We need a six-axis robot arm with a parallel gripper. The first customer builds kiosks that print and bind paperbacks while you wait. The arm takes the book past the glue gun, round to the press and out to the hatch. Other machine builders want the same arm for wet work, so it has to be sealed to IP67. Plan on 3,000 a year.

It carries 8 kg at the tool flange and reaches 727 mm from the turning axis to the wrist centre. It must survive an emergency stop at 3 g with that load, so 240 N on the flange. For cycle time I want at least 400°/s at the base, 340°/s at the shoulder and 900°/s at the last axis. The press stands almost behind it, so it turns at least 150° each way, and it must not be able to wind up its cables if the software fails. With the gripper on, the wrist has to bend 90° both ways. Books are up to 50 mm thick and 1 kg. Keep the whole thing under 40 kg, inside 250 x 200 mm on the table and no more than 270 mm across the shoulder. The table has four M10 threads on 120 x 132 mm, and the cable comes up through it. The tool face is ISO 9409-1-31.5-4-M5. People also want eight wires and two 4 mm air lines near the wrist.

The controller is a separate cabinet: 200 V amplifiers, 24 V brake outputs, about 1 kW average. Factory cost without it should stay under 9,000 euros. We have the usual robot works, with machining, sheet metal, painting and assembly, and suppliers for mouldings, forgings, castings of every sort, gears, rubber, profiles and electronics.

## Design

## What 8 kg at 727 mm asks of the joints

I split the reach into a 40 mm shoulder offset, a 345 mm lower arm, and a forearm of 340 mm that lies 40 mm above the elbow: 40 + 345 + √(340² + 40²) = 727 mm. The flange is 80 mm further out.

- Shoulder, arm stretched: 8 × 9.81 × 0.767 = 60 N m of payload. I estimate 63 N m for the links, so 123 N m.
- Shoulder, emergency stop: 240 × 0.767 + 3 × 63 = 373 N m.
- Elbow: 8 × 9.81 × 0.422 = 33 N m, plus about 13 for the links. In the stop, 240 × 0.422 + 3 × 13 = 140 N m.

## Main choices

| Question | Chosen | Rejected, and why |
|---|---|---|
| Links | Cored aluminium castings | Milled from solid: the lower arm needs a block of about 460 × 150 × 170 mm, 32 kg. Steel has nearly three times the density, against a 40 kg limit. |
| Shoulder motor | On the axis, inside the lower arm's hub | Outboard of its reducer: the unit ends 126 mm from the middle and the motor is 112 mm long. With 108 mm on the near side that is 346 mm; 270 is allowed. |
| Last axis's motor | In the forearm, driving through belt and mitre gears | In the wrist: a 94 mm motor behind the reducer ends 68 mm behind the bend axis, but the fork's floor is 45 mm away. Its cable would also cross the bend joint. |
| Gearing | Strain wave units with built-in crossed roller bearings | Planetary gears: two stages for about 100:1, each with backlash. |
| Cables up to the forearm | Inside, through hollow joints | Outside: they catch on the kiosk and are exposed to washing. |

## Six drives from three motor types

The cost aim favours few motor types and stock gear sets. Two 400 W motors, one of 500 W and three of 150 W drive the six axes.

| Axis | Ratio | Rated / peak, N m | Speed | Motor speed |
|---|---|---|---|---|
| J1 turn | 80 | 80 / 280 | 455°/s | 6,070 rpm |
| J2 shoulder | 101 | 128 / 433 | 385°/s | 6,480 rpm |
| J3 elbow | 74.5 | 61 / 96 | 520°/s | 6,460 rpm |
| J4 roll, J5 bend | 66.7 | 17 / 44 | 550°/s | 6,110 rpm |
| J6 twist | 39.5 | 10 / 23 | 1,000°/s | 6,580 rpm |

J2 decides its own motor. At 80% efficiency a 400 W motor gives 1.27 × 101 × 0.8 = 103 N m, too little for 123. The 500 W motor gives 1.59 × 101 × 0.8 = 128. The size 32 reducer is rated 178 N m and takes 841 in an emergency. Oil filling allows the input speed.

J3's reducer takes 165 N m momentarily, against 140. At J5 the payload at the flange asks 8 × 9.81 × 0.08 = 6.3 N m of 17.

## A shoulder 239 mm wide

The J2 unit is a cup type, 110 mm across, bolted into the far ear. Sixteen M5 screws on a 100 mm circle, at 9 kN each, hold 16 × 9 × 0.15 × 50 = 1,080 N m by friction. Twelve on 76 mm hold the arm with 12 × 9 × 0.15 × 38 = 616 N m, if they keep their preload. Their heads press on the cast hub with 9,000 / 33 = 273 MPa, and A356 yields at about 200 even when hardened, so they need hardened washers 10 mm across, the most that fits beside the motor: 9,000 / 55 = 164 MPa. Under the far ear I leave two solid feet in the casting, so that its torque does not go through the 5 mm skin alone.

The near ear carries a hollow trunnion with an 80 × 96 mm ball bearing. The 60 mm motor has cut corners and measures 78.7 mm across them, so it comes out through that bearing. The elbow has the same arrangement, but its motor lies beside the axis and drives by belt.

## Keeping the harness alive

The harness rises through J1, passes J2 and J3 inside their near trunnions, and goes through J4. Acetal sleeves keep it off the fast input shafts of J1 and J4. J1 has 341 mm of free harness for 170° each way, about 0.5° per millimetre. J4 has 381 mm for 190°. It is tied on both sides of each of these joints. Eight wires and two air lines end on top of the forearm.

One degree past each end of J1's range, a lug cast under the head meets a rubber-faced steel tooth in the base. The reducer's emergency torque of 497 N m gives 497 / 0.075 = 6.6 kN there. A full-speed hit is harder: 8 kg at 6.4 m/s carry 164 J, which over 2.6 mm of rubber is 63 kN, and the moving links add theirs. Rubber on a tooth 10 mm high can't take that, however long: the stop must move out onto the base behind the turning head, where a metal buffer has room to crush within the 20° to spare, with tooth and lug sized for the whole hit.

## A wrist with two drives on one axis

J5's reducer sits in the far cheek. In the near cheek, a shaft on the same axis carries J6's drive to a pair of spiral mitre gears. A wave washer preloads its two bearings. The controller cancels the coupling between J5 and J6.

Standard tools need a 20 mm centring bore in the flange. The reducer's spigot fills only 12 mm, and flange screws on a 20 mm circle would lie in the wider bore's way. So the bore is stepped, and five M3 screws stand on a 29 mm circle between the tool's threads. At 3 kN each they hold 5 × 3 × 0.15 × 14.5 = 33 N m by friction, against J6's peak of 23. A 3 mm pin takes the other 15 of the 48 N m that the reducer allows in an emergency.

## Pieces and processes at 3,000 a year

| Pieces | Material | Process, and what it asks |
|---|---|---|
| Base, head, lower arm, elbow, forearm, wrist | Aluminium A356 | Gravity die casting with sand core; walls 4.5 to 7.5 mm on the five large ones, draft, stock on machined seats |
| Seven covers, floor plate | Aluminium A380 | Die casting; 2.5 mm cover walls, drafted recesses |
| Cover, floor and rear gaskets | Foam | Die-cut from 1.5 mm sheet, squeezed to 1 mm |
| Inlet gasket | NBR | Die-cut from 1.2 mm sheet |
| Turn stop, buffer | Wear steel 450 HB, NBR | Milled; rubber vulcanised on. The new J1 stop replaces both |
| Trunnions, wrist shaft, tool flange | Steel C45 | Turned; shaft journal hardened at the seal and ground |
| Pulleys, gripper plate | Aluminium 6061-T6 | Turned; pulleys then grooved |
| Fingers, wrist motor plates | Aluminium 6061-T6 | Sawn from extruded sections, milled |
| Motor blocks | Aluminium 6061-T6 | Milled |
| J1 and J4 motor plates | Aluminium 6061-T6 | Laser-cut, tapped |
| Elbow motor plate | Steel S235 | Laser-cut, tapped |
| Cable sleeves | Acetal | Injection moulded, 0.5° draft |
| Tie bars, tie brackets, rear plate | Steel DC01 | Laser-cut; brackets bent |
| Encoder board | FR4 | Etched and soldered |

Motors with brakes and absolute encoders, reducers, belts, bearings, seals, connectors and the servo gripper are bought. Two backup cells keep the encoder counts; one can be changed while the other works.

## Assembly and service

The J1 unit is bolted under the head, then both onto the base, whose motor goes in from below. The lower arm drops between the ears; its reducer enters from the far side, bearing, motor and trunnion from the near side. Elbow, forearm and wrist follow. The harness is drawn in while the base is open below. Floor plate, covers and gripper follow. Belts are tensioned by sliding the motor plates. Service loops of 200 mm let the floor plate come off while plugged in.

## Check against the brief

| Target | Verdict |
|---|---|
| 8 kg, 727 mm | Reach met. Payload not shown: with the load's centre at the flange J2 needs 123 of 128 N m, on estimated link weights and without its seal's drag or the motor's heat in the closed hub. These have to be worked out before release; if they use up the margin, J2 needs lighter links or a stronger motor |
| 3 g stop | Reducers met at J2 (373 of 841 N m; arm screws 616, once they have their washers) and J3 (140 of 165), on estimated link weights; other joints, screws and castings to be tested |
| 400 / 340 / 900°/s | Met: 455 / 385 / 1,000 |
| Turn ±150°, no cable wind-up | Turn met: ±170°, and still at least ±150° with the new stop. Wind-up missed: J1's hard stop at 171° is laid out for less than a tenth of a full-speed hit, and J4 and J6 have only software limits. Those two need hard stops as well, which keep them below ±180°; where these fit, and buffers that spare the reducers, have still to be worked out |
| Bend ±90° with gripper | Met: ±100° |
| Books 50 mm, 1 kg | Opening 64 mm, met. At rated torque the grip is too weak for a 3 g stop, which would throw the book: 0.35 N m / (2 × 5 mm) = 35 N a finger; at friction 0.3 that holds 21 N against 9.8 N of weight, and 30 N in the stop. So the controller closes the gripper at its peak of 0.7 N m and lets its brake hold that: 70 N a finger, which holds 42 N, to be tested on books |
| Under 40 kg | Met: 33 kg |
| 250 × 200 mm; 270 mm shoulder | Met: 210 × 174; 239 |
| Table, cable entry, wires and air | Met: 12 mm holes on 120 × 132 mm; inlet in the floor plate; eight-pole socket and two ports on 4 mm hoses |
| Tool face | Met: bolt and pin holes, 20 mm centring bore and 40 mm outside. A plain 12 mm bore in a 50 mm flange would not take standard tools. The gripper plate's spigot is 20 mm too |
| IP67; 1 kW average | To be tested |
| 9,000 euros | Not costed; cast links, three motor types and stock gear sets serve it, but all parts must be priced at 3,000 a year before we can say |

Trade-offs I accept:

- By my estimate J2 has 5 N m spare at full stretch, so a full 8 kg load may have its centre only 5 / 78.5 = 64 mm ahead of the flange there. Further out, it must be lifted closer in.
- The J1 harness bends and twists with every turn. Its life is to be tested.
- The new turn stop will prevent overtravel. After a hit at full speed its buffer must be replaced, and the stop, reducer and harness need inspection.
- The bare wrist bends ±135°. With this gripper its plug can meet the forearm from 110°, so the controller stops at 100°.
- The twelve arm screws at J2 slip before the reducer reaches its own momentary limit of 841 N m.

The model that follows still lacks the new stops of J1, J4 and J6, and the washers under J2's arm screws. I won't release it until all of them are in.

design.py (build123d, millimetres) builds the pieces and their assembly, and ends with product, the parts list, where each made piece names the folder of its shop programs. Its other words: bodies: what moves as one, the first standing still; joins: how the copies of a body hold; joints: a tree, each at 0 in the pose drawn; stops: copies that meet at the end of a range; couples: gears, screws, belts and cables; order: each copy with the way it comes from, and how far; show: about six seconds of the product at work; stands: false if it is held, hung or bolted down; mounted: what a wall, door or bench holds; yearly: how many are made in a year; spec: the ratings, loads, sizes and flows of such a product; drives: what moves each axis; tools: tool points with their payload; harnesses: wires and cables with their ends, holds and runs, cut to length. Part 1 of 5:

FILE: design.py
"""Six-axis arm of 8 kg payload and 727 mm reach, with a parallel gripper for books.

Each link is built about its own joint, as it lies with the lower arm upright and the forearm level:
x forward, z up, the drives on the far side (+y), the harness on the near side (-y).
"""

import functools
import math
from bisect import bisect
from itertools import accumulate, pairwise
from typing import NamedTuple

from build123d import *


# ---- Axes
SHOULDER_X, SHOULDER_Z, LOWER_ARM, ELBOW_RISE, FOREARM, FLANGE_X = 40, 330, 345, 40, 340, 80
POSE = {"J1": -13, "J2": 50, "J3": -23, "J4": 0, "J5": 56, "J6": -17}
RANGE = {"J1": (-170, 170), "J2": (-65, 145), "J3": (-190, 70), "J4": (-190, 190), "J5": (-135, 135), "J6": (-360, 360)}
FAR, NEAR = 1, -1

# ---- Skins. A row: place along the link, back edge, front edge, half width, and the fullness of the
# section toward its side and toward its edges (2 is an ellipse). A nose: its depth and its fullness.
DRAFT, END_DRAFT, END_STOCK = 1.5, 1, 3
BARREL_ROWS = [(-4, -86, 94, 84, (12, 4.5), 2), (22, -85, 94, 84, (11, 4.2), 2), (60, -83, 94, 84, (4.6, 2.5), 2), (95, -83, 94, 84.5, (3, 2), 2),
               (135, -85, 92, 86, (2.3, 2), 2), (176, -87, 87, 87, 2, 2)]
BOX_ROWS = [(-115, 5, 148, 55, 12, 12), (-98, 5, 157, 56, 12, 12), (-80, 5, 165, 56, 12, 10), (-40, 5, 168, 56, 12, 10)]
DRUM_ROWS = [(169, -87, 87, 87, 2, 2), (177, -86, 87, 87, 2, 2), (192, -72, 87, 85, 2, 2), (252, -20, 87, 78, 2, 2)]
HEAD_ROWS = [(174, -83, 52, 82, 2, 2), (196, -81, 60, 89, (2, 2.3), 2.1), (222, -71, 70, 98, (2.1, 3.5), 2.5), (240, -51, 78, 103, (2.4, 5), 3.4),
             (249, -29, 82, 105, (4, 6), 7), (262, -19, 88, 107, 6, 12), (296, -21, 100, 108, 6, 16), (394, -23, 104, 108, 6, 16)]
HEAD_NOSE = (64, 2.9)
ARM_ROWS = [(-60, -52, 66, 65, 10, 14), (45, -76, 54, 65, 10, 14), (90, -83, 40, 65, 8, 13), (145, -87, 24, 79, 5, 11), (190, -87, 18, 91, 4, 10),
            (240, -84, 22, 94, 3.4, 9), (290, -75, 46, 97, 3, 8), (320, -66, 58, 96, 3, 8), (399, -49, 63, 91, 3.2, 9)]
ARM_HEEL, ARM_NOSE = (60, 2), (54, 2.2)
ELBOW_ROWS = [(-92, -28, 20, 34, (2.6, 2.3), 2.8), (-40, -42, 54, 46, (9, 3), 2.8), (-5, -44, 73, 49, (9, 3.6), 2.7), (25, -39, 81, 49, (7, 3.6), 2.6),
              (45, -25, 83, 48, (3.8, 2.8), 2.4), (60, -8, 84, 46, 2.2, 2.2), (80, -4, 84, 44, 2, 2), (110, -5, 85, 45, 2, 2)]
ELBOW_TAIL = (26, 1.8)
FORE_ROWS = [(105, -45, 45, 45, 2, 2), (135, -47, 47, 49, 2.3, 2.6), (170, -49, 49, 58, 2.7, 3.8), (205, -51, 51, 64, 3, 5), (260, -52, 52, 65, 3, 5),
             (305, -50, 50, 65, 3, 5.5), (382, -41, 41, 63, 3.6, 7.5)]
FORE_NOSE = (42, 2.1)
WRIST_ROWS = [(-32, -32, 32, 30, 8, 12), (20, -31, 31, 30, 6, 8), (38, -28, 28, 29, 2.6, 2.8), (55, -28, 28, 27, 2.1, 2.1)]
WRIST_HEEL = (32, 2)

# ---- Shop sizes
STOCK, PRINT, LEAD_IN, GASKET, SEAM = 2, 20, 0.5, 1, 0.5
GASKET_SHEET, INLET_SHEET = 1.5, 1.2  # closed-cell EPDM foam and solid NBR, both drawn down to GASKET
FIT, MILLED_PLAY, LIGHT_PRESS, SLIDING, END_FLOAT = 0.04, 0.1, 0.01, 0.015, 0.3
WARM_PRESS = 0.0005  # of the diameter: a steel ring stays tight in aluminium to 70 C, and a C3 bearing keeps some play when cold
PITCH = {3: 0.5, 4: 0.7, 5: 0.8, 8: 0.75, 10: 1, 12: 1}  # from M8 on: the fine threads of fittings and connectors
CLEARANCE = {3: 3.4, 4: 4.5, 5: 5.5}
CAP_HEAD = {3: (5.5, 2.5), 4: (7, 3), 5: (8.5, 4)}  # ISO 4762: head and key
LOW_HEAD = (16, 7, 6)  # DIN 7984 M10: head, key and height
BUTTON_HEAD = {3: (5.7, 2), 4: (7.6, 2.5), 5: (9.5, 3)}  # ISO 7380: head and key
RING_LUG, EARTH_SCREW, EARTH_WASHER, EARTH_DEPTH = 0.8, (4, 8), (8, 0.8), 7.5
SOCKET, SOCKET_DEPTH = {"Micro-Fit": (3, 1.2, 7.2), "DF11": (2, 2.3, 5.3)}, 6.5  # two-row housings: pitch, length beyond the pins, width


class Reducer(NamedTuple):
    """A strain wave unit. In a hat type the ring is the circular spline and the flange the flexspline; in a cup type they change places."""

    size: int
    ratio: int
    teeth_d: float
    ring_d: float
    ring_length: float
    ring_pcd: float
    ring_holes: int
    flange_d: float
    flange_length: float
    flange_pcd: float
    flange_holes: int
    screw: int
    face_ring: float  # bore of the O-ring under the flange
    shaft: tuple  # diameter, bore, from, to
    grams: int
    filling: tuple  # lubricant, and the highest input speed with it
    cup: bool = False


class Motor(NamedTuple):
    """An AC servomotor. Stator, brake and encoder end so far behind the flange face."""

    watts: int
    amps: float
    square: float
    flange: float
    pilot: tuple
    pcd: float
    screw: int
    shaft: tuple  # diameter, length, end of the shoulder
    stator: float
    brake: float
    encoder: float
    cap_d: float
    grams: int


class Groove(NamedTuple):
    """The groove for a GT belt: a root arc, flared flanks and rounded tips."""

    pitch_line: float
    depth: float
    root_r: float
    tip_r: float
    belt_back: float


class Pulley(NamedTuple):
    """It is keyed to a solid shaft, or has a bolt circle for the end of a hollow one. The recess lies in its flange."""

    teeth: int
    pitch: int
    belt: float
    bore: float
    recess: float = 0
    pcd: float = 0


class ShaftEnd(NamedTuple):
    """A keyed seat. A screw and a washer draw the wheel against the shoulder."""

    key: tuple  # width and length, DIN 6885
    shoulder_d: float
    screw: tuple  # size, length, depth of its thread
    washer: tuple  # outside, thickness


class Trunnion(NamedTuple):
    """The support opposite a reducer. Lengths run inward from the underside of its flange."""

    bearing: tuple  # bore, outside, width
    seal: tuple  # bore, width, shim under it
    entry: tuple  # diameter at which the seal's lead-in starts (DIN 3760), length of the nose past the bearing
    pilot: tuple  # diameter, length
    shoulder: float
    bore: float
    flange_d: float
    pcd: float
    screws: int


# ---- Drives. The units of J1, J3 and J4 have stock diameters and bolt circles. Those of J2, J5 and J6 hold stock cup-type gear sets, that of J6 with a short cup.
# Their housings, all input shafts, and the motors' short shafts and sockets are built to order. Motor flanges are the standard 40 and 60 frames
REDUCER = {
    "J1": Reducer(32, 50, 81, 110, 18, 100, 16, 142, 20, 132, 12, 5, 118, (45, 36, -23, 37), 3200, ("grease", 4800)),
    "J2": Reducer(32, 100, 81, 85, 15, 76, 16, 110, 46, 100, 16, 5, 89, (24, 0, 0.5, 65), 3000, ("oil", 7000), cup=True),
    "J3": Reducer(20, 80, 51, 70, 14, 62, 12, 90, 13, 84, 12, 3, 75, (17, 0, 0.5, 30), 950, ("oil", 10000)),
    "J4": Reducer(17, 50, 43, 60, 14, 54, 12, 80, 13, 74, 12, 3, 66, (25, 19, -13.5, 26), 720, ("grease", 7300)),
    "J5": Reducer(17, 50, 43, 52, 18, 45, 8, 70, 11, 64, 8, 3, 56, (10, 0, 7.5, 33.5), 520, ("grease", 7300), cup=True),
}
CUP_FLOOR, CUP_TEETH, CUP_CAP, HOLLOW_FLANGE = 7, {"J2": (47, 61), "J5": (24, 30)}, 4, 9
SHOULDER_RACE, SHOULDER_CUP = (72, 9, 19), (52, 3.2, 86)  # at J2: the race's diameter, from and to; the cup's boss, its height, and the room round the cup
SHOULDER_SCREW, INPUT_SCREW_SEAT = 55, 57.5  # the length of the screws through the J2 unit, and the level of the head in its shaft
NOSE_D, NOSE_PILOT, NOSE_PCD, NOSE_FLANGE, NOSE_OUTPUT_D, NOSE_RATIO, NOSE_RING = 52, (23, 12), 49, 5, 36, 50, 34  # the cup-type unit of J6
NOSE_SPLINE, NOSE_TEETH, NOSE_CUP, NOSE_RACE = (56, 14), (3, 8), (43, 15.5), 26
BIG_MOTOR = Motor(400, 2.8, 60, 6, (50, 3), 70, 4, (14, 17.5, 6.2), 56, 86, 112, 36, 1500)
SHOULDER_MOTOR = BIG_MOTOR._replace(watts=500, amps=3.6, stator=66, grams=1700)  # a longer stack and a slim brake
SMALL_MOTOR = Motor(150, 1.4, 40, 5, (30, 2.5), 46, 3, (8, 13, 4.7), 58, 76, 94, 34, 700)  # likewise
SOCKET_REACH, SOCKET_BACK, SOCKET_SPREAD, MOTOR_CORNER, MOTOR_SOCKETS = 20, 7, 6.5, 0.075, {"Micro-Fit": 3, "DF11": 4}
SHAFT_END = {14: ShaftEnd((5, 8), 17, (5, 10, 10.5), (20, 1.5)), 8: ShaftEnd((3, 6), 10, (3, 8, 7.5), (12, 1))}
KEY_SUNK, KEY_PLAY, END_GAP = 0.6, 0.2, 0.5  # the share of a key that lies in the shaft; room over it; room under an end washer
DIAPHRAGM, CORD, THIN_CORD, PILOT_RING_AT = 4.5, 1.5, 1, 1.6
O_RING_GROOVE = {CORD: (2.1, 1.15), THIN_CORD: (1.4, 0.76)}  # width and depth
GROOVE, FLANK_ANGLE, PULLEY_FLANGE, PULLEY_COUNTERBORE = {3: Groove(0.38, 1.14, 0.85, 0.3, 1.3), 5: Groove(0.57, 1.93, 1.44, 0.5, 1.5)}, 15, 1.8, (6, 3.2)  # 3GT and 5GT
PULLEY = {
    "turn": Pulley(40, 5, 9, 36, 52, 45), "arm": Pulley(25, 5, 9, 14), "elbow": Pulley(23, 5, 9, 14, 21), "roll": Pulley(40, 3, 6, 19, 33, 27),
    "large": Pulley(40, 3, 6, 8, 13), "twist": Pulley(38, 3, 6, 8), "small": Pulley(30, 3, 6, 8), "cross": Pulley(30, 3, 6, 8, 13),
}
BELT = {"J1": (285, "turn", "arm"), "J3": (420, "elbow", "arm"), "J4": (195, "roll", "small"), "J5": (375, "large", "small"), "J6": (282, "cross", "twist")}
TRUNNION = {
    "J2": Trunnion((80, 96, 9), (80, 5, 0.5), (75.5, 3), (96.5, 7), 16, 71, 108, 102, 8),  # the motor passes through this bearing and its seal
    "J3": Trunnion((55, 72, 9), (60, 5, 1), (56, 0), (73, 6.5), 15, 49, 86, 80, 6),
    "J5": Trunnion((40, 52, 7), (42, 4, 0.5), (38.5, 0), (53, 10), 16.5, 11, 66, 60, 4),
}
TRUNNION_FLANGE, HARNESS_ROUND, SEAL_CONE, LINE_BORED = 4, 2, 30, ("J3", "J5")
MITRE_MODULE, MITRE_TEETH, MITRE_SPIRAL, MITRE_FACE, MITRE_BACK, MITRE_HUB, MITRE_SCREW_AT, MITRE_KEY, SHIM = 1, 20, 35, 4.5, 20, 16, 15, (2, 8), 0.5
SHAFT_BEARING, SHAFT_SEAL, SHAFT_ENDS, GEAR_ROOM, MITRE_LEAD = (8, 16, 5), (8, 12, 3), (10, 57), 26, 110
SHAFT_RELIEF = (1, 7.6)  # width and diameter of the groove at the collar, in which the grinding wheel runs out
WAVE_WASHER, WAVE_HIGH, WAVES = (12.8, 15.8, 0.25), (1.65, 1.2), 3  # bore, outside, strip; free and fitted


def belt_centres(joint):
    length, first, second = BELT[joint]
    a, b, pitch = PULLEY[first].teeth, PULLEY[second].teeth, PULLEY[first].pitch
    free = length - (a + b) * pitch / 2
    return (free + math.sqrt(free**2 - 8 * ((a - b) * pitch / math.tau) ** 2)) / 4


def polar(radius, angle, centre=(0, 0)):
    return centre[0] + radius * math.cos(math.radians(angle)), centre[1] + radius * math.sin(math.radians(angle))


def bolt_circle(pcd, count, start=0, centre=(0, 0)):
    return [polar(pcd / 2, start + 360 * k / count, centre) for k in range(count)]


def corners(length, width, centre=(0, 0)):
    return [(centre[0] + i * length / 2, centre[1] + j * width / 2) for i, j in ((1, 1), (-1, 1), (-1, -1), (1, -1))]


# ---- Base
BASE_TOP, BOX_BACK, BOX_FLOOR, BOX_SIDE = 172, -111, 9, 52
FOOT_HIGH, FOOT_FALL, FOOT_COVE, FOOT_ROUND, CORNER_CUT = 21, 4, 6, 2.5, (94.5, 30, 20)  # the foot's top, its slope, the radii at its root and edge; the cut front corners: distance, bearing, blend
FRONT_RECESS, REAR_RECESS = (74, 56, 6), (46, 180 - DRAFT, 9)  # the wall behind a foot bolt: distance from the axis, bearing, lean
FOOT_BOLTS, FOOT_HOLE = corners(120, 132, (-4, 0)), 12
BASE_WALL, DECK, DECK_BORE, BASE_FLANGE, DOWEL_SPOTS = 7.5, (154, 164), 70, 10, [(81, 30), (81, -30)]
FOOT_SCREW, FOOT_WASHER, FOOT_SPOT, FOOT_TOP = (10, 30), (10.5, 18, 1.6), 19, 12
FLOOR_OPENING, FLOOR_PLATE, REAR_OPENING, REAR_PLATE, REAR_MIDDLE, PANEL = (62, 38.5, -98), (74.8, 52, -110), (74, 102), (104, 132), 76, 3
FLOOR_RECESS, FLOOR_THICK, FLOOR_BOSS, REAR_CORNER, REAR_REBATE = (77, 58), 4, 5, 10, 5
STOP_RADIUS, STOP_FOOT, STOP_CORNER, STOP_PAD = 70, (19, 44, 8), 5, (57.5, 24, 149)  # the pad under the stop: inner radius, half angle, underside
STOP_SCREWS, STOP_TOOTH, STOP_BEVEL = 28, (71.5, 3, 10), (5, 30)  # the tooth's inner radius, half angle and height; its bevel's height and angle
STOP_BUFFER, BUFFER_KEY = 5, (3, 74.5, 6)  # half the angle over both rubber pads; diameter, radius and height of the hole that joins them
FLOOR_SCREWS = [*(polar(69.5, a) for a in (0, 45, 90, 130, -130, -90, -45)), (-75, 46), (-75, -46), (-105.5, 28), (-105.5, -28)]
REAR_SCREWS = [(y, REAR_MIDDLE + z) for y, z in (*corners(92, 104), (46, 0), (-46, 0), (0, 60), (0, -60))]
EARTH_LUGS, EARTH_LUG, EARTH_SPOT, EARTH_BOSS, FACING = [(-30, 100), (30, 100)], (11, -103, -94), (-38, -34), 8, 0.5  # a lug's width, face and back
INLET_AT, INLET, INLET_SCREWS, INLET_FLANGE, INLET_CUTOUT = (-6, 0), (30, 76, 16), (22, 86), (36, 96, 8), (26.6, 72.6)
AIR_INLETS, UNION_HIGH, UNION_THREAD = [(28, 44), (28, -44)], 16, 12
INLET_SOCKETS = {"turn": ("Micro-Fit", 3, (-6, 28)), "arm": ("Micro-Fit", 6, (-6, 9)), "wrist": ("Micro-Fit", 9, (-6, -19)), "encoders": ("DF11", 9, (8, -24)), "tool": ("DF11", 4, (8, 0))}
BOARD_AT, BOARD, BOARD_SCREWS = (35, 0), (34, 60, 1.6), (26, 52)
CELL, CELL_Z, HOLDER, HOLDER_LEVELS = (14.5, 50.5), 11.3, (16.4, 57, 14), (36, 55)
HOLDER_SCREWS, HOLDER_FLOOR, STANDOFF = 30, 2, (5.4, 6, 3.2)  # a clinch standoff's diameter, length and depth of thread

# ---- Turning head
HEAD_BOTTOM, HEAD_GAP, HEAD_STEP = BASE_TOP + 1, 66.5, 249
SADDLE = [(-110, 245), (32, 245), (125, 183)]
EAR_SEAT = {FAR: 78, NEAR: 93}
HEAD_WALL, SKIRT_BORE, SKIRT_TOP, HEAD_THROAT, HEAD_FLOOR, EAR_TRUNNION = 5, 152, 195, 112, 219, 74
EAR_FEET = (-15, 25, 60, 5)  # two solid feet take the torque of J2 from the far ear to the J1 seat: the room between them, their inner face, its corners
STOP_TRACK, STOP_LUG = (161, 177, 184), (72, 4)  # the room for the stop: bore, and its taper from and to; the lug: inner radius, half angle

# ---- Lower arm
ARM_GAP, ARM_CROTCH, ARM_SEAT = 50, 240, 66
ARM_STEP, STEP_BREAK = {FAR: 148, NEAR: 184}, 0.5
ARM_WALL, HUB_WALL, HUB_FACE, HUB_THROAT, PRONG_TRUNNION = 5, 8, 64.5, 88, 57
PAIR_MOUNTS, PAIR_LEVEL = [(-58, 254), (-1, 254)], 58.5

# ---- Elbow housing
ELBOW_FRONT = 107
ELBOW_WALL, ELBOW_HUB, ELBOW_HALF, ELBOW_THROAT, ELBOW_WEB, SHROUD_BORE, SHROUD_FLOOR = 4.5, 80, 48, 68.5, 7, 82.5, 57
ELBOW_BORES, ELBOW_LEDGE, LID_TILT, LID_OFFSET = {"J3": 40, "J4": 43}, 2, 47, 44

# ---- Forearm and wrist
FORE_ROOT, FORE_STEP, FORE_SEAT, FORE_GAP = ELBOW_FRONT + 1, 134, 40, 29.5
ROOT_FACE = 89.5  # the shoulder at the J4 seam, inside its chamfer
FORE_CROTCH = [(260, 70), (260, 38), (298, 0), (260, -38), (260, -70)]
TOOL_SOCKET_X, AIR_PORTS, PAD_TOP, PAD_UNDER = 177, [(206, 0), (228, 0)], 52, 41
TOOL_PLUG, TOOL_SOCKET_DEPTH = (29, 39), 14  # M12 to IEC 61076-2-101
TIE_MOUNT, MOUNT_FLOOR, MOUNT_PAD, MOUNT_THREAD = (13, 8, 5.8), 1.5, 16, (3, 5)
LEAD_MOUNT, LEAD_LEVEL, LEAD_TURN, LEAD_BOSS = (306, 28), 63.5, 45, (8, 8.5)  # on the far cover; the lead's angle from upright; the boss behind the pad
AIR_BUSH, AIR_BUSH_HEAD = (10, 12), (13, 3)  # thread and length; flats and height, with its sealing ring
ELBOW_FITTING, FITTING_TURN, FITTING_SEAT = (14, 6), 45, PAD_TOP - AIR_BUSH[1]
FORE_WALL, FORK_BRIDGE, SPIGOT_D, SPIGOT_BORE, SPIGOT_PILOT = 4.5, 276, 81.5, 60, 64
WRIST_HALF, WRIST_FRONT = 28, 38
WRIST_WEB, WRIST_BORE, WRIST_THROAT, GREASE_PORTS, GREASE_FACE = 4.5, 28, 51, [(0, -3), (13, -3)], -30

# ---- Covers. A screw: its place, and the way to the nearest edge.
COVER_WALL, COVER_FLOOR, GASKET_WIDTH, GASKET_LAND, LAND_WALL, RECESS_DRAFT, BOSS_WEB = 2.5, 3, 3.6, 4.8, 2, 3, 20
COVER_SCREWS = {
    ("head", NEAR): [(-3, 375, 135), (83, 375, 45), (-3, 260, 180), (73, 260, 0)],
    ("head", FAR): [(-4, 376, 135), (84, 376, 45), (-9, 257, 180), (75, 257, 0)],
    ("arm", NEAR): [(-43, 369, 150), (50, 352, 5), (-65, 284, 165), (15, 251, -15), (-76, 203, 180), (7, 192, -20)],
    ("arm", FAR): [(-52, 342, 170), (52, 348, 5), (-68, 284, 165), (16, 251, -15), (-78, 160, 180), (13, 160, 0), (-75, 241, 175), (33, 385, 55)],
    ("forearm", NEAR): [(151, 28, 125), (151, -28, -125), (186, 41, 95), (224, -44, -90), (258, 45, 90), (301, -43, -85), (339, 39, 80), (365, -29, -50)],
    ("forearm", FAR): [(151, 28, 125), (151, -28, -125), *((x, up * z, up * 90) for x, z in ((192, 42), (238, 44), (285, 43.5), (336, 40.5)) for up in (1, -1))],
}
COVER_BEVEL, SHOULDER_ARCH = 30, ((SHOULDER_X, 297), 76, 107.6)  # the bevels' slope; the centre, radius and level of the crease on the shoulder covers
DOME_D, DOME_TOP, DOME_ROUND, DOME_DRAFT = 118, 131, 5, 1.3  # on the far shoulder cover, over the J2 unit
ARM_CREASE = [(184, -7, 94), (203, -7, 89), (251, 3, 92), (290, 22, 93.5), (320, 33, 92.5), (352, 38, 90.5), (385, 38, 92)]  # along the arm covers' front edge: z, x, level
ARM_FLAT, FORE_FLAT = 94, (8, 65.3, 11.5)  # the level of the oval flat; a point (z, level) and the tilt of the lens-shaped one
GATE_HIGH, GATE_LAND = 1.3, ((-11, 11), (43.5, 45.2))
LID_RIM = GATE_HIGH  # a square band round the elbow cover, which would else run out in a feather edge
LID_SCREWS = [(26, 38, 85), (26, -38, -85), (-42, 35.5, 100), (-42, -35.5, -100)]

# ---- Motor plates and harness holders
PLATE_THICK, PLATE_FEET = {"J1": 6, "J3": 4, "J4": 4, "wrist": 4}, (10, 4)  # the wrist plates' feet: width, height
MOTOR_BLOCK = {"J1": (36, 55.5, 32, 69, 25), "J4": (22, 30.8, 20.3, 32, 16)}  # inner and outer radius, flat from the axis, length, height
BLOCK_THREADS, BLOCK_FLOOR = {"J1": (18, 41, 12), "J4": (13, 24, 8)}, {"J1": 10, "J4": 6}  # along, across, depth; metal under the ring screws' heads
SIGHT_HOLE = {"J1": ((-24, 27), 8), "J4": ((-13, -18), 5)}  # a gauge reaches the belt through it
BELT_ANGLE = {"J1": 180, "J3": -103, "J4": -80}
BELT_MIDDLE = {"J1": 136, "J3": 79, "J4": 35, "wrist": 54}
J1_MOTOR = polar(belt_centres("J1"), BELT_ANGLE["J1"])
J3_MOTOR = polar(belt_centres("J3"), BELT_ANGLE["J3"], (0, LOWER_ARM))
J4_MOTOR = polar(belt_centres("J4"), BELT_ANGLE["J4"])
WRIST_MOTOR = {FAR: (FOREARM - belt_centres("J5"), 0), NEAR: (FOREARM - belt_centres("J6"), 0)}
J3_PLATE_SCREWS, WRIST_PLATE_SCREWS, WRIST_PLATE_SIZE = (73, 40), (24, 54), (40, 63)
RING_START = {"J1": 11.25, "J2": 0, "J3": 15, "J4": 25, "J5": 22.5}
SLEEVE = {"J1": (34.6, 2, 78, 64, 54), "J4": (18.4, 1.2, 53, 42, 34)}  # outside, wall, length, flange, screw circle
SLEEVE_FLANGE, SLEEVE_DRAFT, SLEEVE_ROUND = 2, 0.5, 0.75  # the far end is rounded by this share of the wall
TIE_BAR, TIE_BAR_SCREWS, TIE_SLOTS, TIE_SHEET, BRACKET_NOTCH = (40, 10), 32, (11, 6, 4), 2, (39, 14, 5)
TIE_BARS, TIE_BOSS = {"ear": (30, 264), "window": (-28, 204), "prong": (-28, 268), "forearm": (158, 0)}, (9, 10)  # a boss's width and depth
LINK_EARTH = {"head": (14, 274), "arm": (17, 282), "elbow": (-26, -31, -90), "forearm": (169, -28, -90)}  # on a cover's seat; the way of a web to the wall
BRACKET, BRACKET_SCREWS, BRACKET_OFFSET = (22, 22, 46), (16.5, 12), {"J1": 7.5, "J4": 5.5}  # foot, width, leg

# ---- Mastering. With an axis at zero, a gauge pin lies in both notches at the seam of J1 or J4. At J2, J3 and J5 a stepped pin,
# screwed in for one trunnion screw, enters a reamed hole in the hub. At J6 a gauge on the tool flange enters a notch in the nose
ZERO_NOTCH, ZERO_HOLE, ZERO_SCREW, ZERO_RADIUS = (5, 5), (2, 3), {"J2": 1, "J3": 0, "J5": 0}, {"J1": 86.5, "J4": 47.5}

TOOL_FLANGE, TOOL_PCD, TOOL_BORE, TOOL_BORE_DEPTH, TOOL_PIN = (40, 11), 31.5, 20, 6, (5, 7)
OUTPUT_SPIGOT, OUTPUT_SCREWS = 12, [polar(14.5, a) for a in (18, 162, 198, 270, 342)]  # the screws stand between the tool's threads
OUTPUT_PIN, OUTPUT_PIN_AT = (3, 8), polar(14.5, 67.5)
GRIPPER_PLATE, GRIPPER, BOOK = (68, 8), (41, 80, 80), (112, 8, 178)
FINGER, FINGER_FOOT, FINGER_PLAY, FINGER_EDGE = (36, 76, 9), 17, 1, 1  # the blade's length, width and thickness; how far its foot reaches under the book; room round the other finger's foot
GRIPPER_PLUG, SENSOR_LEADS, RIM_THREADS = (22, -9, 24), [(34, -44, 4), (-32, 22, -3)], (3, 8, 22)  # size, depth and distance of the threads in the plate's rim
GRIPPER_SCREWS, GRIPPER_GRIP, JAW, JAW_STROKE, PINION_R = (38, 44), 23, (18, 24), 32, 5
JAW_AT, FINGER_SCREWS, FINGER_SUNK, PIN_SLOT = (-9, -20), 14, (8, 4.5), 1  # from the middle of the gripping face; the play in the plate's slot for the dowel


# ================================================================ Hole patterns
X, Y, Z = Vector(1, 0, 0), Vector(0, 1, 0), Vector(0, 0, 1)


class Holes(NamedTuple):
    """Holes of one size. They start at spots, and way points out of the metal."""

    spots: list
    way: Vector
    kind: str  # drilled, reamed, tapped, tapped through, milled or bored (a fit, with a lead-in)
    size: float
    depth: float


def holes(plane, points, kind, size, depth, level=0, out=1):
    return Holes([plane.from_local_coords((p[0], p[1], level)) for p in points], plane.z_dir * out, kind, size, depth)


def side_holes(side, y, points, kind, size, depth):
    return holes(Plane.XZ, points, kind, size, depth, -side * y, -side)


def axis_y(centre, y, side=FAR):
    """A plane on one side of a link, its z pointing outward."""
    return Plane((centre[0], side * y, centre[1]), (1, 0, 0), (0, side, 0))


def ring_points(joint):
    return bolt_circle(REDUCER[joint].ring_pcd, REDUCER[joint].ring_holes, RING_START[joint])


def flange_points(joint):
    """At J3 two screws straddle the belt's line, so that both strands pass between heads."""
    unit, turn = REDUCER[joint], -BELT_ANGLE[joint] if joint == "J3" else 0
    return bolt_circle(unit.flange_pcd, unit.flange_holes, turn + 180 / unit.flange_holes)


def trunnion_points(joint):
    return bolt_circle(TRUNNION[joint].pcd, TRUNNION[joint].screws, 180 / TRUNNION[joint].screws)


CENTRE, SHOULDER, ELBOW, WRIST = (0, 0), (SHOULDER_X, SHOULDER_Z), (0, LOWER_ARM), (FOREARM, 0)
RING_Y = {"J2": 61, "J3": 44, "J5": 17}
RING_X = 52
RING_SEAT = {"J1": Plane.XY.offset(DECK[1]), "J4": Plane((RING_X, 0, ELBOW_RISE), (0, 1, 0), (1, 0, 0)), **{j: axis_y(CENTRE, y) for j, y in RING_Y.items()}}
FLANGE_SEAT = {"J1": RING_SEAT["J1"], "J4": Plane.YZ.offset(RING_X), **{j: axis_y(c, RING_Y[j]) for j, c in (("J2", SHOULDER), ("J3", ELBOW), ("J5", WRIST))}}
TRUNNION_SEAT = {"J2": axis_y(SHOULDER, EAR_TRUNNION, NEAR), "J3": axis_y(ELBOW, PRONG_TRUNNION, NEAR), "J5": axis_y(WRIST, FORE_SEAT, NEAR)}
RING_WALL = {"J1": DECK[1] - DECK[0], "J2": HUB_WALL, "J3": ELBOW_WEB, "J4": ELBOW_WEB, "J5": WRIST_WEB}
UNIT_LENGTH = {j: r.ring_length + r.flange_length for j, r in REDUCER.items()}
HEAD_FACE, SPIGOT_FACE = DECK[1] + UNIT_LENGTH["J1"], RING_X + UNIT_LENGTH["J4"]
STOP_SEAT = Plane((0, 0, BASE_TOP), -X, Z)
LID = Plane(Rot(0, LID_TILT - 90, 0)).offset(LID_OFFSET)


def ring_holes(joint):
    """Clearance holes in the wall that a unit's ring is bolted to. At J2 the motor's corners cover every fourth."""
    points = [p for k, p in enumerate(ring_points(joint)) if joint != "J2" or k % 4 != 2]
    return holes(RING_SEAT[joint], points, "drilled", CLEARANCE[REDUCER[joint].screw], RING_WALL[joint])


def fork_holes(joint, centre, gap, far_seat, near_seat):
    """Seats and threads of a fork: the reducer in its far prong, the trunnion in its near one."""
    unit, trunnion = REDUCER[joint], TRUNNION[joint]
    flange_y, trunnion_y = RING_Y[joint] + unit.ring_length, -TRUNNION_SEAT[joint].origin.Y
    recess = {"trunnion recess": side_holes(NEAR, near_seat, [centre], "milled", trunnion.flange_d + 0.6, near_seat - trunnion_y)}
    return {
        "reducer pilot": side_holes(FAR, far_seat, [centre], "bored", unit.flange_d, far_seat - flange_y),
        "reducer passage": side_holes(FAR, flange_y, [centre], "milled", trunnion.pilot[0] if joint in LINE_BORED else unit.ring_d + 2, flange_y - gap),
        "reducer threads": holes(FLANGE_SEAT[joint], flange_points(joint), "tapped through", unit.screw, flange_y - gap, unit.ring_length),
        **(recess if near_seat > trunnion_y else {}),
        "trunnion bore": side_holes(NEAR, trunnion_y, [centre], "bored", trunnion.pilot[0], trunnion_y - gap),
        "trunnion threads": holes(TRUNNION_SEAT[joint], trunnion_points(joint), "tapped through", 3, trunnion_y - gap),
    }


def tie_bar_points(name):
    return bolt_circle(TIE_BAR_SCREWS, 2, 135 if name == "forearm" else 0, TIE_BARS[name])


def bearing_floor(joint):
    """How far from the middle of the link a support bearing's seat ends."""
    return -TRUNNION_SEAT[joint].origin.Y - TRUNNION[joint].shoulder - TRUNNION[joint].bearing[2]


def bearing_seat(joint, face):
    return side_holes(NEAR, face, [CENTRE], "bored", round(TRUNNION[joint].bearing[1] * (1 - WARM_PRESS), 3), face - bearing_floor(joint))


def zero_point(joint):
    return trunnion_points(joint)[ZERO_SCREW[joint]]


BASE_HOLES = {
    "reducer pilot": holes(Plane.XY, [CENTRE], "bored", REDUCER["J1"].ring_d, BASE_TOP - DECK[1], BASE_TOP),
    "deck bore": holes(RING_SEAT["J1"], [CENTRE], "milled", DECK_BORE, RING_WALL["J1"] + STOCK),
    "ring holes": ring_holes("J1"),
    "bolt face": holes(Plane.XY, [CENTRE], "milled", REDUCER["J1"].ring_d + 2, STOCK, DECK[0] - STOCK, -1),
    "zero notch": holes(Plane.XY, [(0, ZERO_RADIUS["J1"])], "milled", *ZERO_NOTCH, BASE_TOP),
    "foot holes": holes(Plane.XY, FOOT_BOLTS, "drilled", FOOT_HOLE, FOOT_HIGH + 2, 0, -1),
    "counterbores": holes(Plane.XY, FOOT_BOLTS, "milled", FOOT_SPOT, FOOT_HIGH + FOOT_COVE - FOOT_TOP, FOOT_HIGH + FOOT_COVE),
    "stop threads": holes(Plane.XY, bolt_circle(STOP_SCREWS, 2, 90, (-STOP_RADIUS, 0)), "tapped", 5, 10.5, BASE_TOP - STOP_FOOT[2]),
    "dowel holes": holes(Plane.XY, DOWEL_SPOTS, "reamed", 6, 8, 0, -1),
    "floor threads": holes(Plane.XY, FLOOR_SCREWS, "tapped", 4, 8.5, BOX_FLOOR, -1),
    "rear threads": holes(Plane.YZ, REAR_SCREWS, "tapped", 4, 8.5, BOX_BACK, -1),
    "earth faces": holes(Plane.YZ, EARTH_LUGS, "counterbored", EARTH_LUG[0] + 2, STOCK, EARTH_LUG[1] - STOCK, -1),
    "earth threads": holes(Plane.YZ, EARTH_LUGS, "tapped through", EARTH_SCREW[0], EARTH_LUG[2] - EARTH_LUG[1], EARTH_LUG[1], -1),
}
HEAD_HOLES = {
    "turn pilot": holes(Plane.XY, [CENTRE], "bored", REDUCER["J1"].flange_d + MILLED_PLAY, HEAD_FACE - SKIRT_TOP, SKIRT_TOP, -1),
    "turn threads": holes(Plane.XY, flange_points("J1"), "tapped", 5, 12, HEAD_FACE, -1),
    **fork_holes("J2", SHOULDER, HEAD_GAP, EAR_SEAT[FAR], EAR_SEAT[NEAR]),
    "far cover threads": side_holes(FAR, EAR_SEAT[FAR], COVER_SCREWS["head", FAR], "tapped", 4, 7.5),
    "near cover threads": side_holes(NEAR, EAR_SEAT[NEAR], COVER_SCREWS["head", NEAR], "tapped", 4, 7.5),
    "tie bar threads": side_holes(NEAR, EAR_SEAT[NEAR], tie_bar_points("ear"), "tapped", 3, 6),
    "earth thread": side_holes(NEAR, EAR_SEAT[NEAR], [LINK_EARTH["head"]], "tapped", EARTH_SCREW[0], EARTH_DEPTH),
    "zero notch": holes(Plane.XY, [(0, ZERO_RADIUS["J1"])], "milled", *ZERO_NOTCH, HEAD_BOTTOM, -1),
}
ARM_HOLES = {
    "shoulder pilot": side_holes(FAR, HUB_FACE, [CENTRE], "bored", REDUCER["J2"].ring_d, HUB_FACE - RING_Y["J2"]),
    "motor pilot": side_holes(FAR, RING_Y["J2"], [CENTRE], "bored", BIG_MOTOR.pilot[0], HUB_WALL + STOCK),
    "ring holes": ring_holes("J2"),
    "motor threads": holes(RING_SEAT["J2"], bolt_circle(BIG_MOTOR.pcd, 4, 45), "tapped through", BIG_MOTOR.screw, HUB_WALL),
    "motor face": side_holes(NEAR, HUB_WALL + STOCK - RING_Y["J2"], [CENTRE], "milled", REDUCER["J2"].ring_d + 1, STOCK),
    "bearing seat": bearing_seat("J2", HUB_FACE),
    "zero hole": side_holes(NEAR, HUB_FACE + 1, [zero_point("J2")], "reamed", ZERO_HOLE[0], ZERO_HOLE[1] + 1),
    **fork_holes("J3", ELBOW, ARM_GAP, ARM_SEAT, ARM_SEAT),
    "plate threads": side_holes(FAR, ARM_SEAT, corners(*J3_PLATE_SCREWS, J3_MOTOR), "tapped", 4, 9.5),
    "far cover threads": side_holes(FAR, ARM_SEAT, COVER_SCREWS["arm", FAR], "tapped", 4, 7.5),
    "near cover threads": side_holes(NEAR, ARM_SEAT, COVER_SCREWS["arm", NEAR], "tapped", 4, 7.5),
    **{f"{name} tie bar threads": side_holes(NEAR, ARM_SEAT, tie_bar_points(name), "tapped", 3, 6) for name in ("window", "prong")},
    "mount threads": side_holes(NEAR, PAIR_LEVEL, PAIR_MOUNTS, "tapped", *MOUNT_THREAD),
    "earth thread": side_holes(NEAR, ARM_SEAT, [LINK_EARTH["arm"]], "tapped", EARTH_SCREW[0], EARTH_DEPTH),
}
ELBOW_HOLES = {
    **{f"{name} hub face": side_holes(side, ELBOW_HALF + STOCK, [CENTRE], "milled", ELBOW_HUB + 6, STOCK) for name, side in (("far", FAR), ("near", NEAR))},
    "elbow pilot": side_holes(FAR, ELBOW_HALF, [CENTRE], "bored", REDUCER["J3"].ring_d, ELBOW_HALF - RING_Y["J3"]),
    "elbow bore": side_holes(FAR, RING_Y["J3"], [CENTRE], "milled", ELBOW_BORES["J3"], ELBOW_WEB + STOCK),
    "elbow ring holes": ring_holes("J3"),
    "bearing seat": bearing_seat("J3", ELBOW_HALF),
    "zero hole": side_holes(NEAR, ELBOW_HALF, [zero_point("J3")], "reamed", *ZERO_HOLE),
    "zero notch": side_holes(FAR, ZERO_RADIUS["J4"], [(ELBOW_FRONT + SEAM, ELBOW_RISE)], "milled", *ZERO_NOTCH),
    "bearing throat": side_holes(NEAR, bearing_floor("J3"), [CENTRE], "milled", ELBOW_THROAT, ELBOW_LEDGE),
    "elbow bolt face": side_holes(NEAR, ELBOW_WEB + STOCK - RING_Y["J3"], [CENTRE], "milled", ELBOW_THROAT - 0.5, STOCK),
    "shroud": holes(RING_SEAT["J4"], [CENTRE], "bored", SHROUD_BORE, ELBOW_FRONT - SHROUD_FLOOR, ELBOW_FRONT - RING_X),
    "roll pilot": holes(RING_SEAT["J4"], [CENTRE], "bored", REDUCER["J4"].ring_d, SHROUD_FLOOR - RING_X, SHROUD_FLOOR - RING_X),
    "roll bore": holes(RING_SEAT["J4"], [CENTRE], "milled", ELBOW_BORES["J4"], ELBOW_WEB + STOCK),
    "roll ring holes": ring_holes("J4"),
    "roll bolt face": holes(RING_SEAT["J4"], [CENTRE], "milled", REDUCER["J4"].ring_d + 2, STOCK, -ELBOW_WEB - STOCK, -1),
    "cover threads": holes(LID, LID_SCREWS, "tapped", 3, 7),
    "earth thread": holes(LID, [LINK_EARTH["elbow"]], "tapped", EARTH_SCREW[0], EARTH_DEPTH),
}
FORE_HOLES = {
    "roll pilot": holes(Plane.YZ, [CENTRE], "bored", SPIGOT_PILOT, 3, SPIGOT_FACE, -1),
    "roll threads": holes(Plane.YZ, flange_points("J4"), "tapped", 3, 8, SPIGOT_FACE, -1),
    **fork_holes("J5", WRIST, FORE_GAP, FORE_SEAT, FORE_SEAT),
    "far plate threads": side_holes(FAR, FORE_SEAT, corners(*WRIST_PLATE_SCREWS, WRIST_MOTOR[FAR]), "tapped", 3, 7),
    "near plate threads": side_holes(NEAR, FORE_SEAT, corners(*WRIST_PLATE_SCREWS, WRIST_MOTOR[NEAR]), "tapped", 3, 7),
    "far cover threads": side_holes(FAR, FORE_SEAT, COVER_SCREWS["forearm", FAR], "tapped", 3, 7),
    "near cover threads": side_holes(NEAR, FORE_SEAT, COVER_SCREWS["forearm", NEAR], "tapped", 3, 7),
    "tie bar threads": side_holes(NEAR, FORE_SEAT, tie_bar_points("forearm"), "tapped", 3, 6),
    "earth thread": side_holes(NEAR, FORE_SEAT, [LINK_EARTH["forearm"]], "tapped", EARTH_SCREW[0], EARTH_DEPTH),
    "socket thread": holes(Plane.XY, [(TOOL_SOCKET_X, 0)], "tapped through", 12, PAD_TOP - PAD_UNDER, PAD_TOP),
    "air ports": holes(Plane.XY, AIR_PORTS, "tapped through", AIR_BUSH[0], PAD_TOP - PAD_UNDER, PAD_TOP),
    "zero notch": side_holes(FAR, ZERO_RADIUS["J4"], [(ELBOW_FRONT + SEAM, 0)], "milled", *ZERO_NOTCH),
}
WRIST_HOLES = {
    "bend pilot": side_holes(FAR, WRIST_HALF, [CENTRE], "bored", REDUCER["J5"].ring_d, WRIST_HALF - RING_Y["J5"]),
    "bend bore": side_holes(FAR, RING_Y["J5"], [CENTRE], "milled", WRIST_BORE, WRIST_WEB + STOCK),
    "ring holes": ring_holes("J5"),
    "bearing seat": bearing_seat("J5", WRIST_HALF),
    "zero hole": side_holes(NEAR, WRIST_HALF, [zero_point("J5")], "reamed", *ZERO_HOLE),
    "gear room": side_holes(NEAR, bearing_floor("J5"), [CENTRE], "milled", WRIST_THROAT, bearing_floor("J5") + RING_Y["J5"] - WRIST_WEB),
    "nose pilot": holes(Plane.YZ, [CENTRE], "bored", NOSE_PILOT[0], WRIST_FRONT - 18, WRIST_FRONT),
    "nose threads": holes(Plane.YZ, bolt_circle(NOSE_PCD, 6, 30), "tapped", 3, 8, WRIST_FRONT),
    "plug faces": holes(Plane.XY, GREASE_PORTS, "counterbored", 11, 3, GREASE_FACE - 3, -1),
    "grease ports": holes(Plane.XY, GREASE_PORTS, "tapped through", 5, 11, GREASE_FACE, -1),
}
STANDOFF_THREADS = holes(Plane.YZ, [(side * HOLDER_SCREWS / 2, z) for z in HOLDER_LEVELS for side in (FAR, NEAR)], "tapped", 3, STANDOFF[2], BOX_BACK - PANEL + STANDOFF[1])
LEAD_THREAD = side_holes(FAR, LEAD_LEVEL, [LEAD_MOUNT], "tapped", *MOUNT_THREAD)
STOP_HOLES = {
    "counterbores": holes(Plane.XY, bolt_circle(STOP_SCREWS, 2, 90, (STOP_RADIUS, 0)), "counterbored", 9.5, 5),
    "screw holes": holes(Plane.XY, bolt_circle(STOP_SCREWS, 2, 90, (STOP_RADIUS, 0)), "drilled", CLEARANCE[5], STOP_FOOT[2] - 5, -5),
    "key hole": side_holes(FAR, 5, [BUFFER_KEY[1:]], "drilled", BUFFER_KEY[0], 10),
}

TOOL_FLANGE_HOLES = {
    "tool threads": holes(Plane.XY, bolt_circle(TOOL_PCD, 4, 45), "tapped through", 5, TOOL_FLANGE[1]),
    "pin hole": holes(Plane.XY, [polar(TOOL_PCD / 2, 90)], "reamed", *TOOL_PIN),
    "dowel hole": holes(Plane.XY, [OUTPUT_PIN_AT], "reamed", OUTPUT_PIN[0], TOOL_FLANGE[1] + 0.5),
    "counterbores": holes(Plane.XY, OUTPUT_SCREWS, "counterbored", 6, 4),
    "screw holes": holes(Plane.XY, OUTPUT_SCREWS, "drilled", CLEARANCE[3], TOOL_FLANGE[1] - 4, -4),
}
GRIPPER_PLATE_HOLES = {
    "counterbores": holes(Plane.XY, bolt_circle(TOOL_PCD, 4, 45), "counterbored", 9.5, 5.2, GRIPPER_PLATE[1]),
    "screw holes": holes(Plane.XY, bolt_circle(TOOL_PCD, 4, 45), "drilled", CLEARANCE[5], GRIPPER_PLATE[1] - 5.2, GRIPPER_PLATE[1] - 5.2),
    "gripper threads": holes(Plane.XY, corners(*GRIPPER_SCREWS), "tapped through", 4, GRIPPER_PLATE[1], GRIPPER_PLATE[1]),
    **{f"{name} bracket threads": holes(Plane((0, 0, GRIPPER_PLATE[1] / 2), Z, way), bolt_circle(RIM_THREADS[2], 2, 90), "tapped", *RIM_THREADS[:2], GRIPPER_PLATE[0] / 2)
       for name, way in (("side", -X), ("top", Y))},
}
FINGER_HOLES = {
    "counterbores": holes(Plane.XY, bolt_circle(FINGER_SCREWS, 2, 90, JAW_AT), "counterbored", *FINGER_SUNK, FINGER[2]),
    "screw holes": holes(Plane.XY, bolt_circle(FINGER_SCREWS, 2, 90, JAW_AT), "drilled", CLEARANCE[4], FINGER[2] - FINGER_SUNK[1], FINGER[2] - FINGER_SUNK[1]),
}


# ================================================================ Lofted skins
def quarter(half, width, p, q, count=8):
    """Points (u, y) from the edge of a section to its side, closer together where it turns."""
    lean = min(math.tan(math.radians(DRAFT)) * width, 0.5 * half)
    turns = [math.pi / 2 * (1 - math.cos(math.pi * k / 300)) / 2 for k in range(1, 300)]
    rises = [math.sin(t) for t in turns]
    fine = [(half, 0), *(((half - lean * r * (1 - (2 / q) ** 4 * r)) * (1 - r**q) ** (1 / p), width * r) for r in rises), (0, width)]
    legs = [(b[0] - a[0], b[1] - a[1]) for a, b in zip(fine, fine[1:])]
    heading = [math.atan2(-du, dy) for du, dy in legs]
    bends = [0, *(abs(b - a) for a, b in zip(heading, heading[1:]))]
    run = [0, *accumulate(math.sqrt(math.hypot(*leg) * (math.hypot(*leg) + (half + width) * bend)) for leg, bend in zip(legs, bends))]
    spots = [(bisect(run, s := run[-1] * k / count) - 1, s) for k in range(1, count)]
    between = [tuple(fine[i][j] + legs[i][j] * (s - run[i]) / (run[i + 1] - run[i]) for j in (0, 1)) for i, s in spots]
    return [fine[0], *between, fine[-1]]


def section(row, upright):
    """The closed outline of one row, in two halves that meet in the parting plane y = 0."""
    s, u0, u1, width, p_back, p_front, q = row
    mid, half = (u0 + u1) / 2, (u1 - u0) / 2
    flat = [(mid + u, y) for u, y in quarter(half, width, p_front, q)] + [(mid - u, y) for u, y in quarter(half, width, p_back, q)[-2::-1]]
    sides = [[Vector(u, side * y, s) if upright else Vector(s, side * y, u) for u, y in flat] for side in (FAR, NEAR)]
    return Wire([Edge.make_spline(points, parameters=list(range(len(flat)))) for points in sides])


def nose(tip, following, depth, fullness):
    """Rows that close a link over depth, from the tip inward, with the edge rounded as on its sides."""
    rows = []
    for f in (0.12, 0.2, 0.3, 0.4, 0.5, 0.6, 0.7, 0.8, 0.87, 0.93, 0.97, 0.99, 1):
        t = (1 - f**fullness) ** (1 / fullness)
        share = depth * (1 - t) / (following[0] - tip[0])
        s, u0, u1, width, p_back, p_front, q = (a + (b - a) * share for a, b in zip(tip, following))
        mid, half = (u0 + u1) / 2, (u1 - u0) / 2
        blend = [p + (fullness - p) * t**3 for p in (p_back, p_front)]
        rows.append((s, mid - half * f, mid + half * f, width * (1 - t**p_front) ** (1 / q) * (1 - (1 - f) ** 6), *blend, q))
    return rows


def evened(rows, step=9):
    """Rows at even steps, on curves that pass through the given ones and never overshoot them."""
    gaps = [math.hypot(b[0] - a[0], max(abs(v - u) for u, v in zip(a[1:4], b[1:4]))) for a, b in zip(rows, rows[1:])]
    rates = [[(v - u) / h for u, v in zip(a, b)] for a, b, h in zip(rows, rows[1:], gaps)]
    slopes = [rates[0], *([2 * p * q / (p + q) if p * q > 0 else 0 for p, q in zip(a, b)] for a, b in zip(rates, rates[1:])), rates[-1]]
    ends, count, out = [0, *accumulate(gaps)], min(max(round(sum(gaps) / step), 20), 56), []
    for s in (i * ends[-1] / (count - 1) for i in range(count)):
        k = min(bisect(ends, s), len(gaps)) - 1
        h, t = gaps[k], (s - ends[k]) / gaps[k]
        weights = ((1 + 2 * t) * (1 - t) ** 2, t * t * (3 - 2 * t), t * (1 - t) ** 2 * h, t * t * (t - 1) * h)
        out.append([sum(w * v for w, v in zip(weights, values)) for values in zip(rows[k], rows[k + 1], slopes[k], slopes[k + 1])])
    return out


def lofted(rows, wall=0, start=None, end=None, upright=False):
    """A smooth solid through rows, along z if upright and else along x; with wall, the room inside it."""
    rows = [(*r[:4], *(r[4] if isinstance(r[4], tuple) else (r[4], r[4])), r[5]) for r in rows]
    inset = []
    for k, r in enumerate(rows):
        a, b = rows[max(k - 1, 0)], rows[min(k + 1, len(rows) - 1)]
        back, front, side = (wall * math.hypot(1, (b[i] - a[i]) / (b[0] - a[0])) for i in (1, 2, 3))
        inset.append((r[0], r[1] + back, r[2] - front, r[3] - side, *r[4:]))
    if start:
        inset = nose((inset[0][0] + wall, *inset[0][1:]), inset[1], start[0] - wall, start[1]) + inset[1:]
    if end:
        inset = inset[:-1] + nose((inset[-1][0] - wall, *inset[-1][1:]), inset[-2], wall - end[0], end[1])[::-1]
    return Solid.make_loft([section(r, upright) for r in evened(inset)])


@functools.cache
def skin(link, wall=0):
    rows, ends = {
        "barrel": (BARREL_ROWS, dict(upright=True)),
        "box": (BOX_ROWS, {}),
        "drum": (DRUM_ROWS, dict(upright=True)),
        "head": (HEAD_ROWS, dict(end=HEAD_NOSE, upright=True)),
        "arm": (ARM_ROWS, dict(start=ARM_HEEL, end=ARM_NOSE, upright=True)),
        "elbow": (ELBOW_ROWS, dict(start=ELBOW_TAIL)),
        "forearm": (FORE_ROWS, dict(end=FORE_NOSE)),
        "wrist": (WRIST_ROWS, dict(start=WRIST_HEEL)),
    }[link]
    return lofted(rows, wall, **ends)


# ================================================================ Features
BEYOND = 500


def block(xs, ys, zs):
    (x0, x1), (y0, y1), (z0, z1) = sorted(xs), sorted(ys), sorted(zs)
    return Solid.make_box(x1 - x0, y1 - y0, z1 - z0, Plane((x0, y0, z0)))


def rod(d, start, end, plane=Plane.XY, centre=CENTRE):
    """A cylinder square to the plane, between two levels."""
    return Solid.make_cylinder(d / 2, abs(end - start), Plane(plane.from_local_coords((centre[0], centre[1], min(start, end))), plane.x_dir, plane.z_dir))


def boss(d, y0, y1, centre=CENTRE, side=FAR):
    """A cylinder across a link."""
    return rod(d, -side * y0, -side * y1, Plane.XZ, centre)


def prism(points, start, end, plane=Plane.XZ, radius=0):
    with BuildSketch(plane.offset(start)) as outline:
        Polygon(*points, align=None)
        if radius:
            fillet(outline.vertices(), radius)
    return Solid.extrude(outline.sketch.face(), plane.z_dir * (end - start))


def sector(inner, outer, half, z0, z1, middle=0, radius=0):
    """Part of a ring about z, half an angle to each side of the middle one."""
    with BuildSketch(Plane.XY.offset(z0)) as outline:
        with BuildLine():
            for r in (inner, outer):
                CenterArc(CENTRE, r, middle - half, 2 * half)
            for angle in (middle - half, middle + half):
                Line(polar(inner, angle), polar(outer, angle))
        make_face()
        if radius:
            fillet(outline.vertices(), radius)
    return Solid.extrude(outline.sketch.face(), Z * (z1 - z0))


def turned(profile):
    """The solid that a profile of (radius, z) sweeps about z."""
    return Solid.revolve(Face(Wire.make_polygon([(r, 0, z) for r, z in profile])), 360, Axis.Z)


def past(way, level):
    """All that lies past a level, with draft to both sides of the parting plane: the end of a casting."""
    edge = level - BEYOND * math.tan(math.radians(END_DRAFT))
    return prism([(-BEYOND, edge), (0, level), (BEYOND, edge), (0, level + BEYOND)], -BEYOND, BEYOND, Plane((0, 0, 0), Y, Y.cross(way)))


def cut(*tools):
    add(list(tools), mode=Mode.SUBTRACT)


def core_drill(kind, size, depth):
    """Diameter and depth of the drill that goes before a tap or reamer."""
    return (size - 0.2, depth + 1) if kind == "reamed" else (size - PITCH[size], depth + 2 * PITCH[size])


@functools.cache
def hole_form(kind, size, depth):
    r = size / 2
    mouth = [(r + 3 * LEAD_IN, 2 * LEAD_IN), (r, -LEAD_IN)] if kind == "bored" else [(r, 0)]
    floor = [(r, -depth)]
    if kind in ("tapped", "reamed"):
        d, deep = core_drill(kind, size, depth)
        floor += [(d / 2, -depth), (d / 2, -deep), (0, -deep - 0.18 * d)]
    else:
        floor += [(0, -depth)]
    return turned([(0, mouth[0][1]), *mouth, *floor])


def drill(*patterns):
    """Cuts the patterns into the piece that is being built: seats first, then the small holes."""
    for kinds in (("bored", "counterbored"), ("milled",), ("drilled", "reamed", "tapped", "tapped through")):
        tools = [Plane(spot, z_dir=p.way) * hole_form(p.kind, p.size, p.depth) for p in patterns if p.kind in kinds for spot in p.spots]
        if tools:
            cut(*tools)


def cover_zone(link, side, seat, step, lean=0):
    """All that lies outside a cover's seat and beyond the step at its end."""
    outline = [(side * seat, step), (side * seat, BEYOND), (side * (seat + 60), BEYOND), (side * (seat + 60), step + 60 * math.tan(math.radians(lean)))]
    if link == "forearm":
        return prism([(s, y) for y, s in outline], -BEYOND, BEYOND, Plane.XY)
    return prism(outline, -BEYOND, BEYOND, Plane.YZ)


def cover_seat(link, side):
    return {"head": (EAR_SEAT[side], HEAD_STEP), "arm": (ARM_SEAT, ARM_STEP[side]), "forearm": (FORE_SEAT, FORE_STEP)}[link]


def cast_seats(link):
    """What the die leaves free under the two covers, with stock and draft."""
    return [cover_zone(link, side, cover_seat(link, side)[0] + STOCK, cover_seat(link, side)[1] + STOCK, -2) for side in (FAR, NEAR)]


def milled_seats(link):
    return [cover_zone(link, side, *cover_seat(link, side)) for side in (FAR, NEAR)]


def step_edges(part, link):
    """The edges in which the steps at the covers' ends meet the skin."""
    way, edges = X if link == "forearm" else Z, []
    for side in (FAR, NEAR):
        seat, step = cover_seat(link, side)
        edges += [e for e in part.edges() if side * (e @ 0.5).Y > seat + 1 and all(abs((e @ t).dot(way) - step) < 0.01 for t in (0, 0.5, 1))]
    return edges


def webbed_boss(seat, d, depth, web=BOSS_WEB):
    """A boss under a seat, with a web that runs along the plane's x to the wall."""
    return prism(corners(d + web, d, (web / 2, 0)), -depth, BEYOND, seat, d / 2 - 0.5)


def screw_bosses(link, d, inner, sides=(FAR, NEAR)):
    """Their webs back the gasket all along its notches."""
    return [webbed_boss(seat, d, cover_seat(link, side)[0] - inner) for side in sides for seat in screw_seats(link, side)]


def keyhole(radius, half, back):
    """The outline of the opening under the base, and of its plate."""
    with BuildSketch() as outline:
        Circle(radius)
        Rectangle(-back, 2 * half, align=(Align.MAX, Align.CENTER))
        fillet(outline.vertices().filter_by_position(Axis.X, back - 1, -1), 8)
    return outline.sketch.face()


# ================================================================ Castings: outside, core, and the machined piece
def bolt_recesses(wall=0):
    """Room over the four foot bolts: a scallop in each front corner, and a niche on each side of the box. Their walls lean out and fade into the barrel."""
    recesses = []
    for (distance, bearing, lean), start in ((FRONT_RECESS, -BEYOND), (REAR_RECESS, BOX_SIDE - wall)):
        root = (distance - wall, FOOT_HIGH if wall == 0 else 0)
        top, edge = polar(BASE_TOP, 90 - lean, root), polar(BASE_TOP, -FOOT_FALL, root)
        far = Rot(0, 0, bearing) * prism([root, edge, (edge[0], top[1]), top], start, BEYOND, radius=FOOT_COVE)
        far = far.rotate(Axis((*FOOT_BOLTS[0], FOOT_HIGH), X), -DRAFT)
        recesses += [far, far.mirror(Plane.XZ)]
    return recesses


@functools.cache
def base_outside():
    distance, bearing, blend = CORNER_CUT
    with BuildPart() as part:
        add(skin("barrel"))
        cut(*(rod(BEYOND, distance, BEYOND, Plane((0, 0, 0), Z, Vector(polar(1, side * bearing)))) for side in (FAR, NEAR)))
        fillet(part.edges(Select.NEW).filter_by(GeomType.BSPLINE), blend)
        cut(*bolt_recesses())
        fillet([edge for edge in part.edges(Select.NEW) if edge.center().X > 0 or abs(edge.center().Y) > BOX_SIDE + FOOT_COVE], FOOT_ROUND)
        add(skin("box"))
        for way, face in ((Z, BASE_TOP), (-Z, 0), (-X, -BOX_BACK)):
            cut(past(way, face + END_STOCK))
    return part.part


@functools.cache
def base_core():
    with BuildPart() as part:
        add(skin("barrel", BASE_WALL))
        cut(*bolt_recesses(BASE_WALL))
        add(skin("box", BASE_WALL))
        add(block((BOX_BACK + BASE_FLANGE - 3, BEYOND), (-BEYOND, BEYOND), (BOX_FLOOR + BASE_FLANGE - 2, DECK[1])), mode=Mode.INTERSECT)
        cut(rod(REDUCER["J1"].ring_d + 12, DECK[0] - STOCK, BASE_TOP), sector(STOP_PAD[0], -BOX_BACK, *STOP_PAD[1:], BASE_TOP, 180))
        cut(*(rod(11, 0, BOX_FLOOR + 14, centre=spot) for spot in FLOOR_SCREWS))
        cut(*(rod(11, BOX_BACK, BOX_BACK + 14, Plane.YZ, spot) for spot in REAR_SCREWS))
        add(rod(DECK_BORE - 2 * STOCK, DECK[0] - 10, BASE_TOP))
        add(rod(REDUCER["J1"].ring_d - 2 * STOCK, DECK[1] + STOCK, BASE_TOP + PRINT))
        extrude(Pos(0, 0, -STOCK) * keyhole(*FLOOR_OPENING), BOX_FLOOR + 20)
        extrude(Pos(0, 0, BOX_FLOOR - STOCK) * floor_recess(1.5), -PRINT)
        add(prism(corners(*REAR_OPENING, (0, REAR_MIDDLE)), BOX_BACK - PRINT, BOX_BACK + 20, Plane.YZ, REAR_CORNER))
        width, face, back = EARTH_LUG
        cut(*(prism(corners(width + 30, width, (y + math.copysign(15, y), z)), face - STOCK, back, Plane.YZ, width / 2 - 0.5) for y, z in EARTH_LUGS))
    return part.part


def floor_recess(stock=0):
    return keyhole(FLOOR_RECESS[0] - stock, FLOOR_RECESS[1] - stock, BOX_BACK - 20)


def rear_opening(wider=0):
    return Pos(0, REAR_MIDDLE) * RectangleRounded(*(side + 2 * wider for side in REAR_OPENING), REAR_CORNER + wider, mode=Mode.PRIVATE).face()


def stop_foot(play=0):
    """The foot of the J1 stop, under z = 0; with play, its pocket."""
    return prism(corners(STOP_FOOT[0] + play, STOP_FOOT[1] + play, (STOP_RADIUS, 0)), -STOP_FOOT[2], 0, Plane.XY, STOP_CORNER)


def make_base():
    rebate = Plane.YZ.offset(BOX_BACK) * rear_opening(REAR_REBATE)
    with BuildPart() as part:
        add(base_outside())
        cut(base_core())
        add(block((BOX_BACK, BEYOND), (-BEYOND, BEYOND), (0, BASE_TOP)), mode=Mode.INTERSECT)
        extrude(floor_recess(), BOX_FLOOR, mode=Mode.SUBTRACT)
        extrude(rebate, GASKET, dir=X, mode=Mode.SUBTRACT)
        cut(STOP_SEAT * stop_foot(MILLED_PLAY))
        drill(*BASE_HOLES.values())
    return part.part
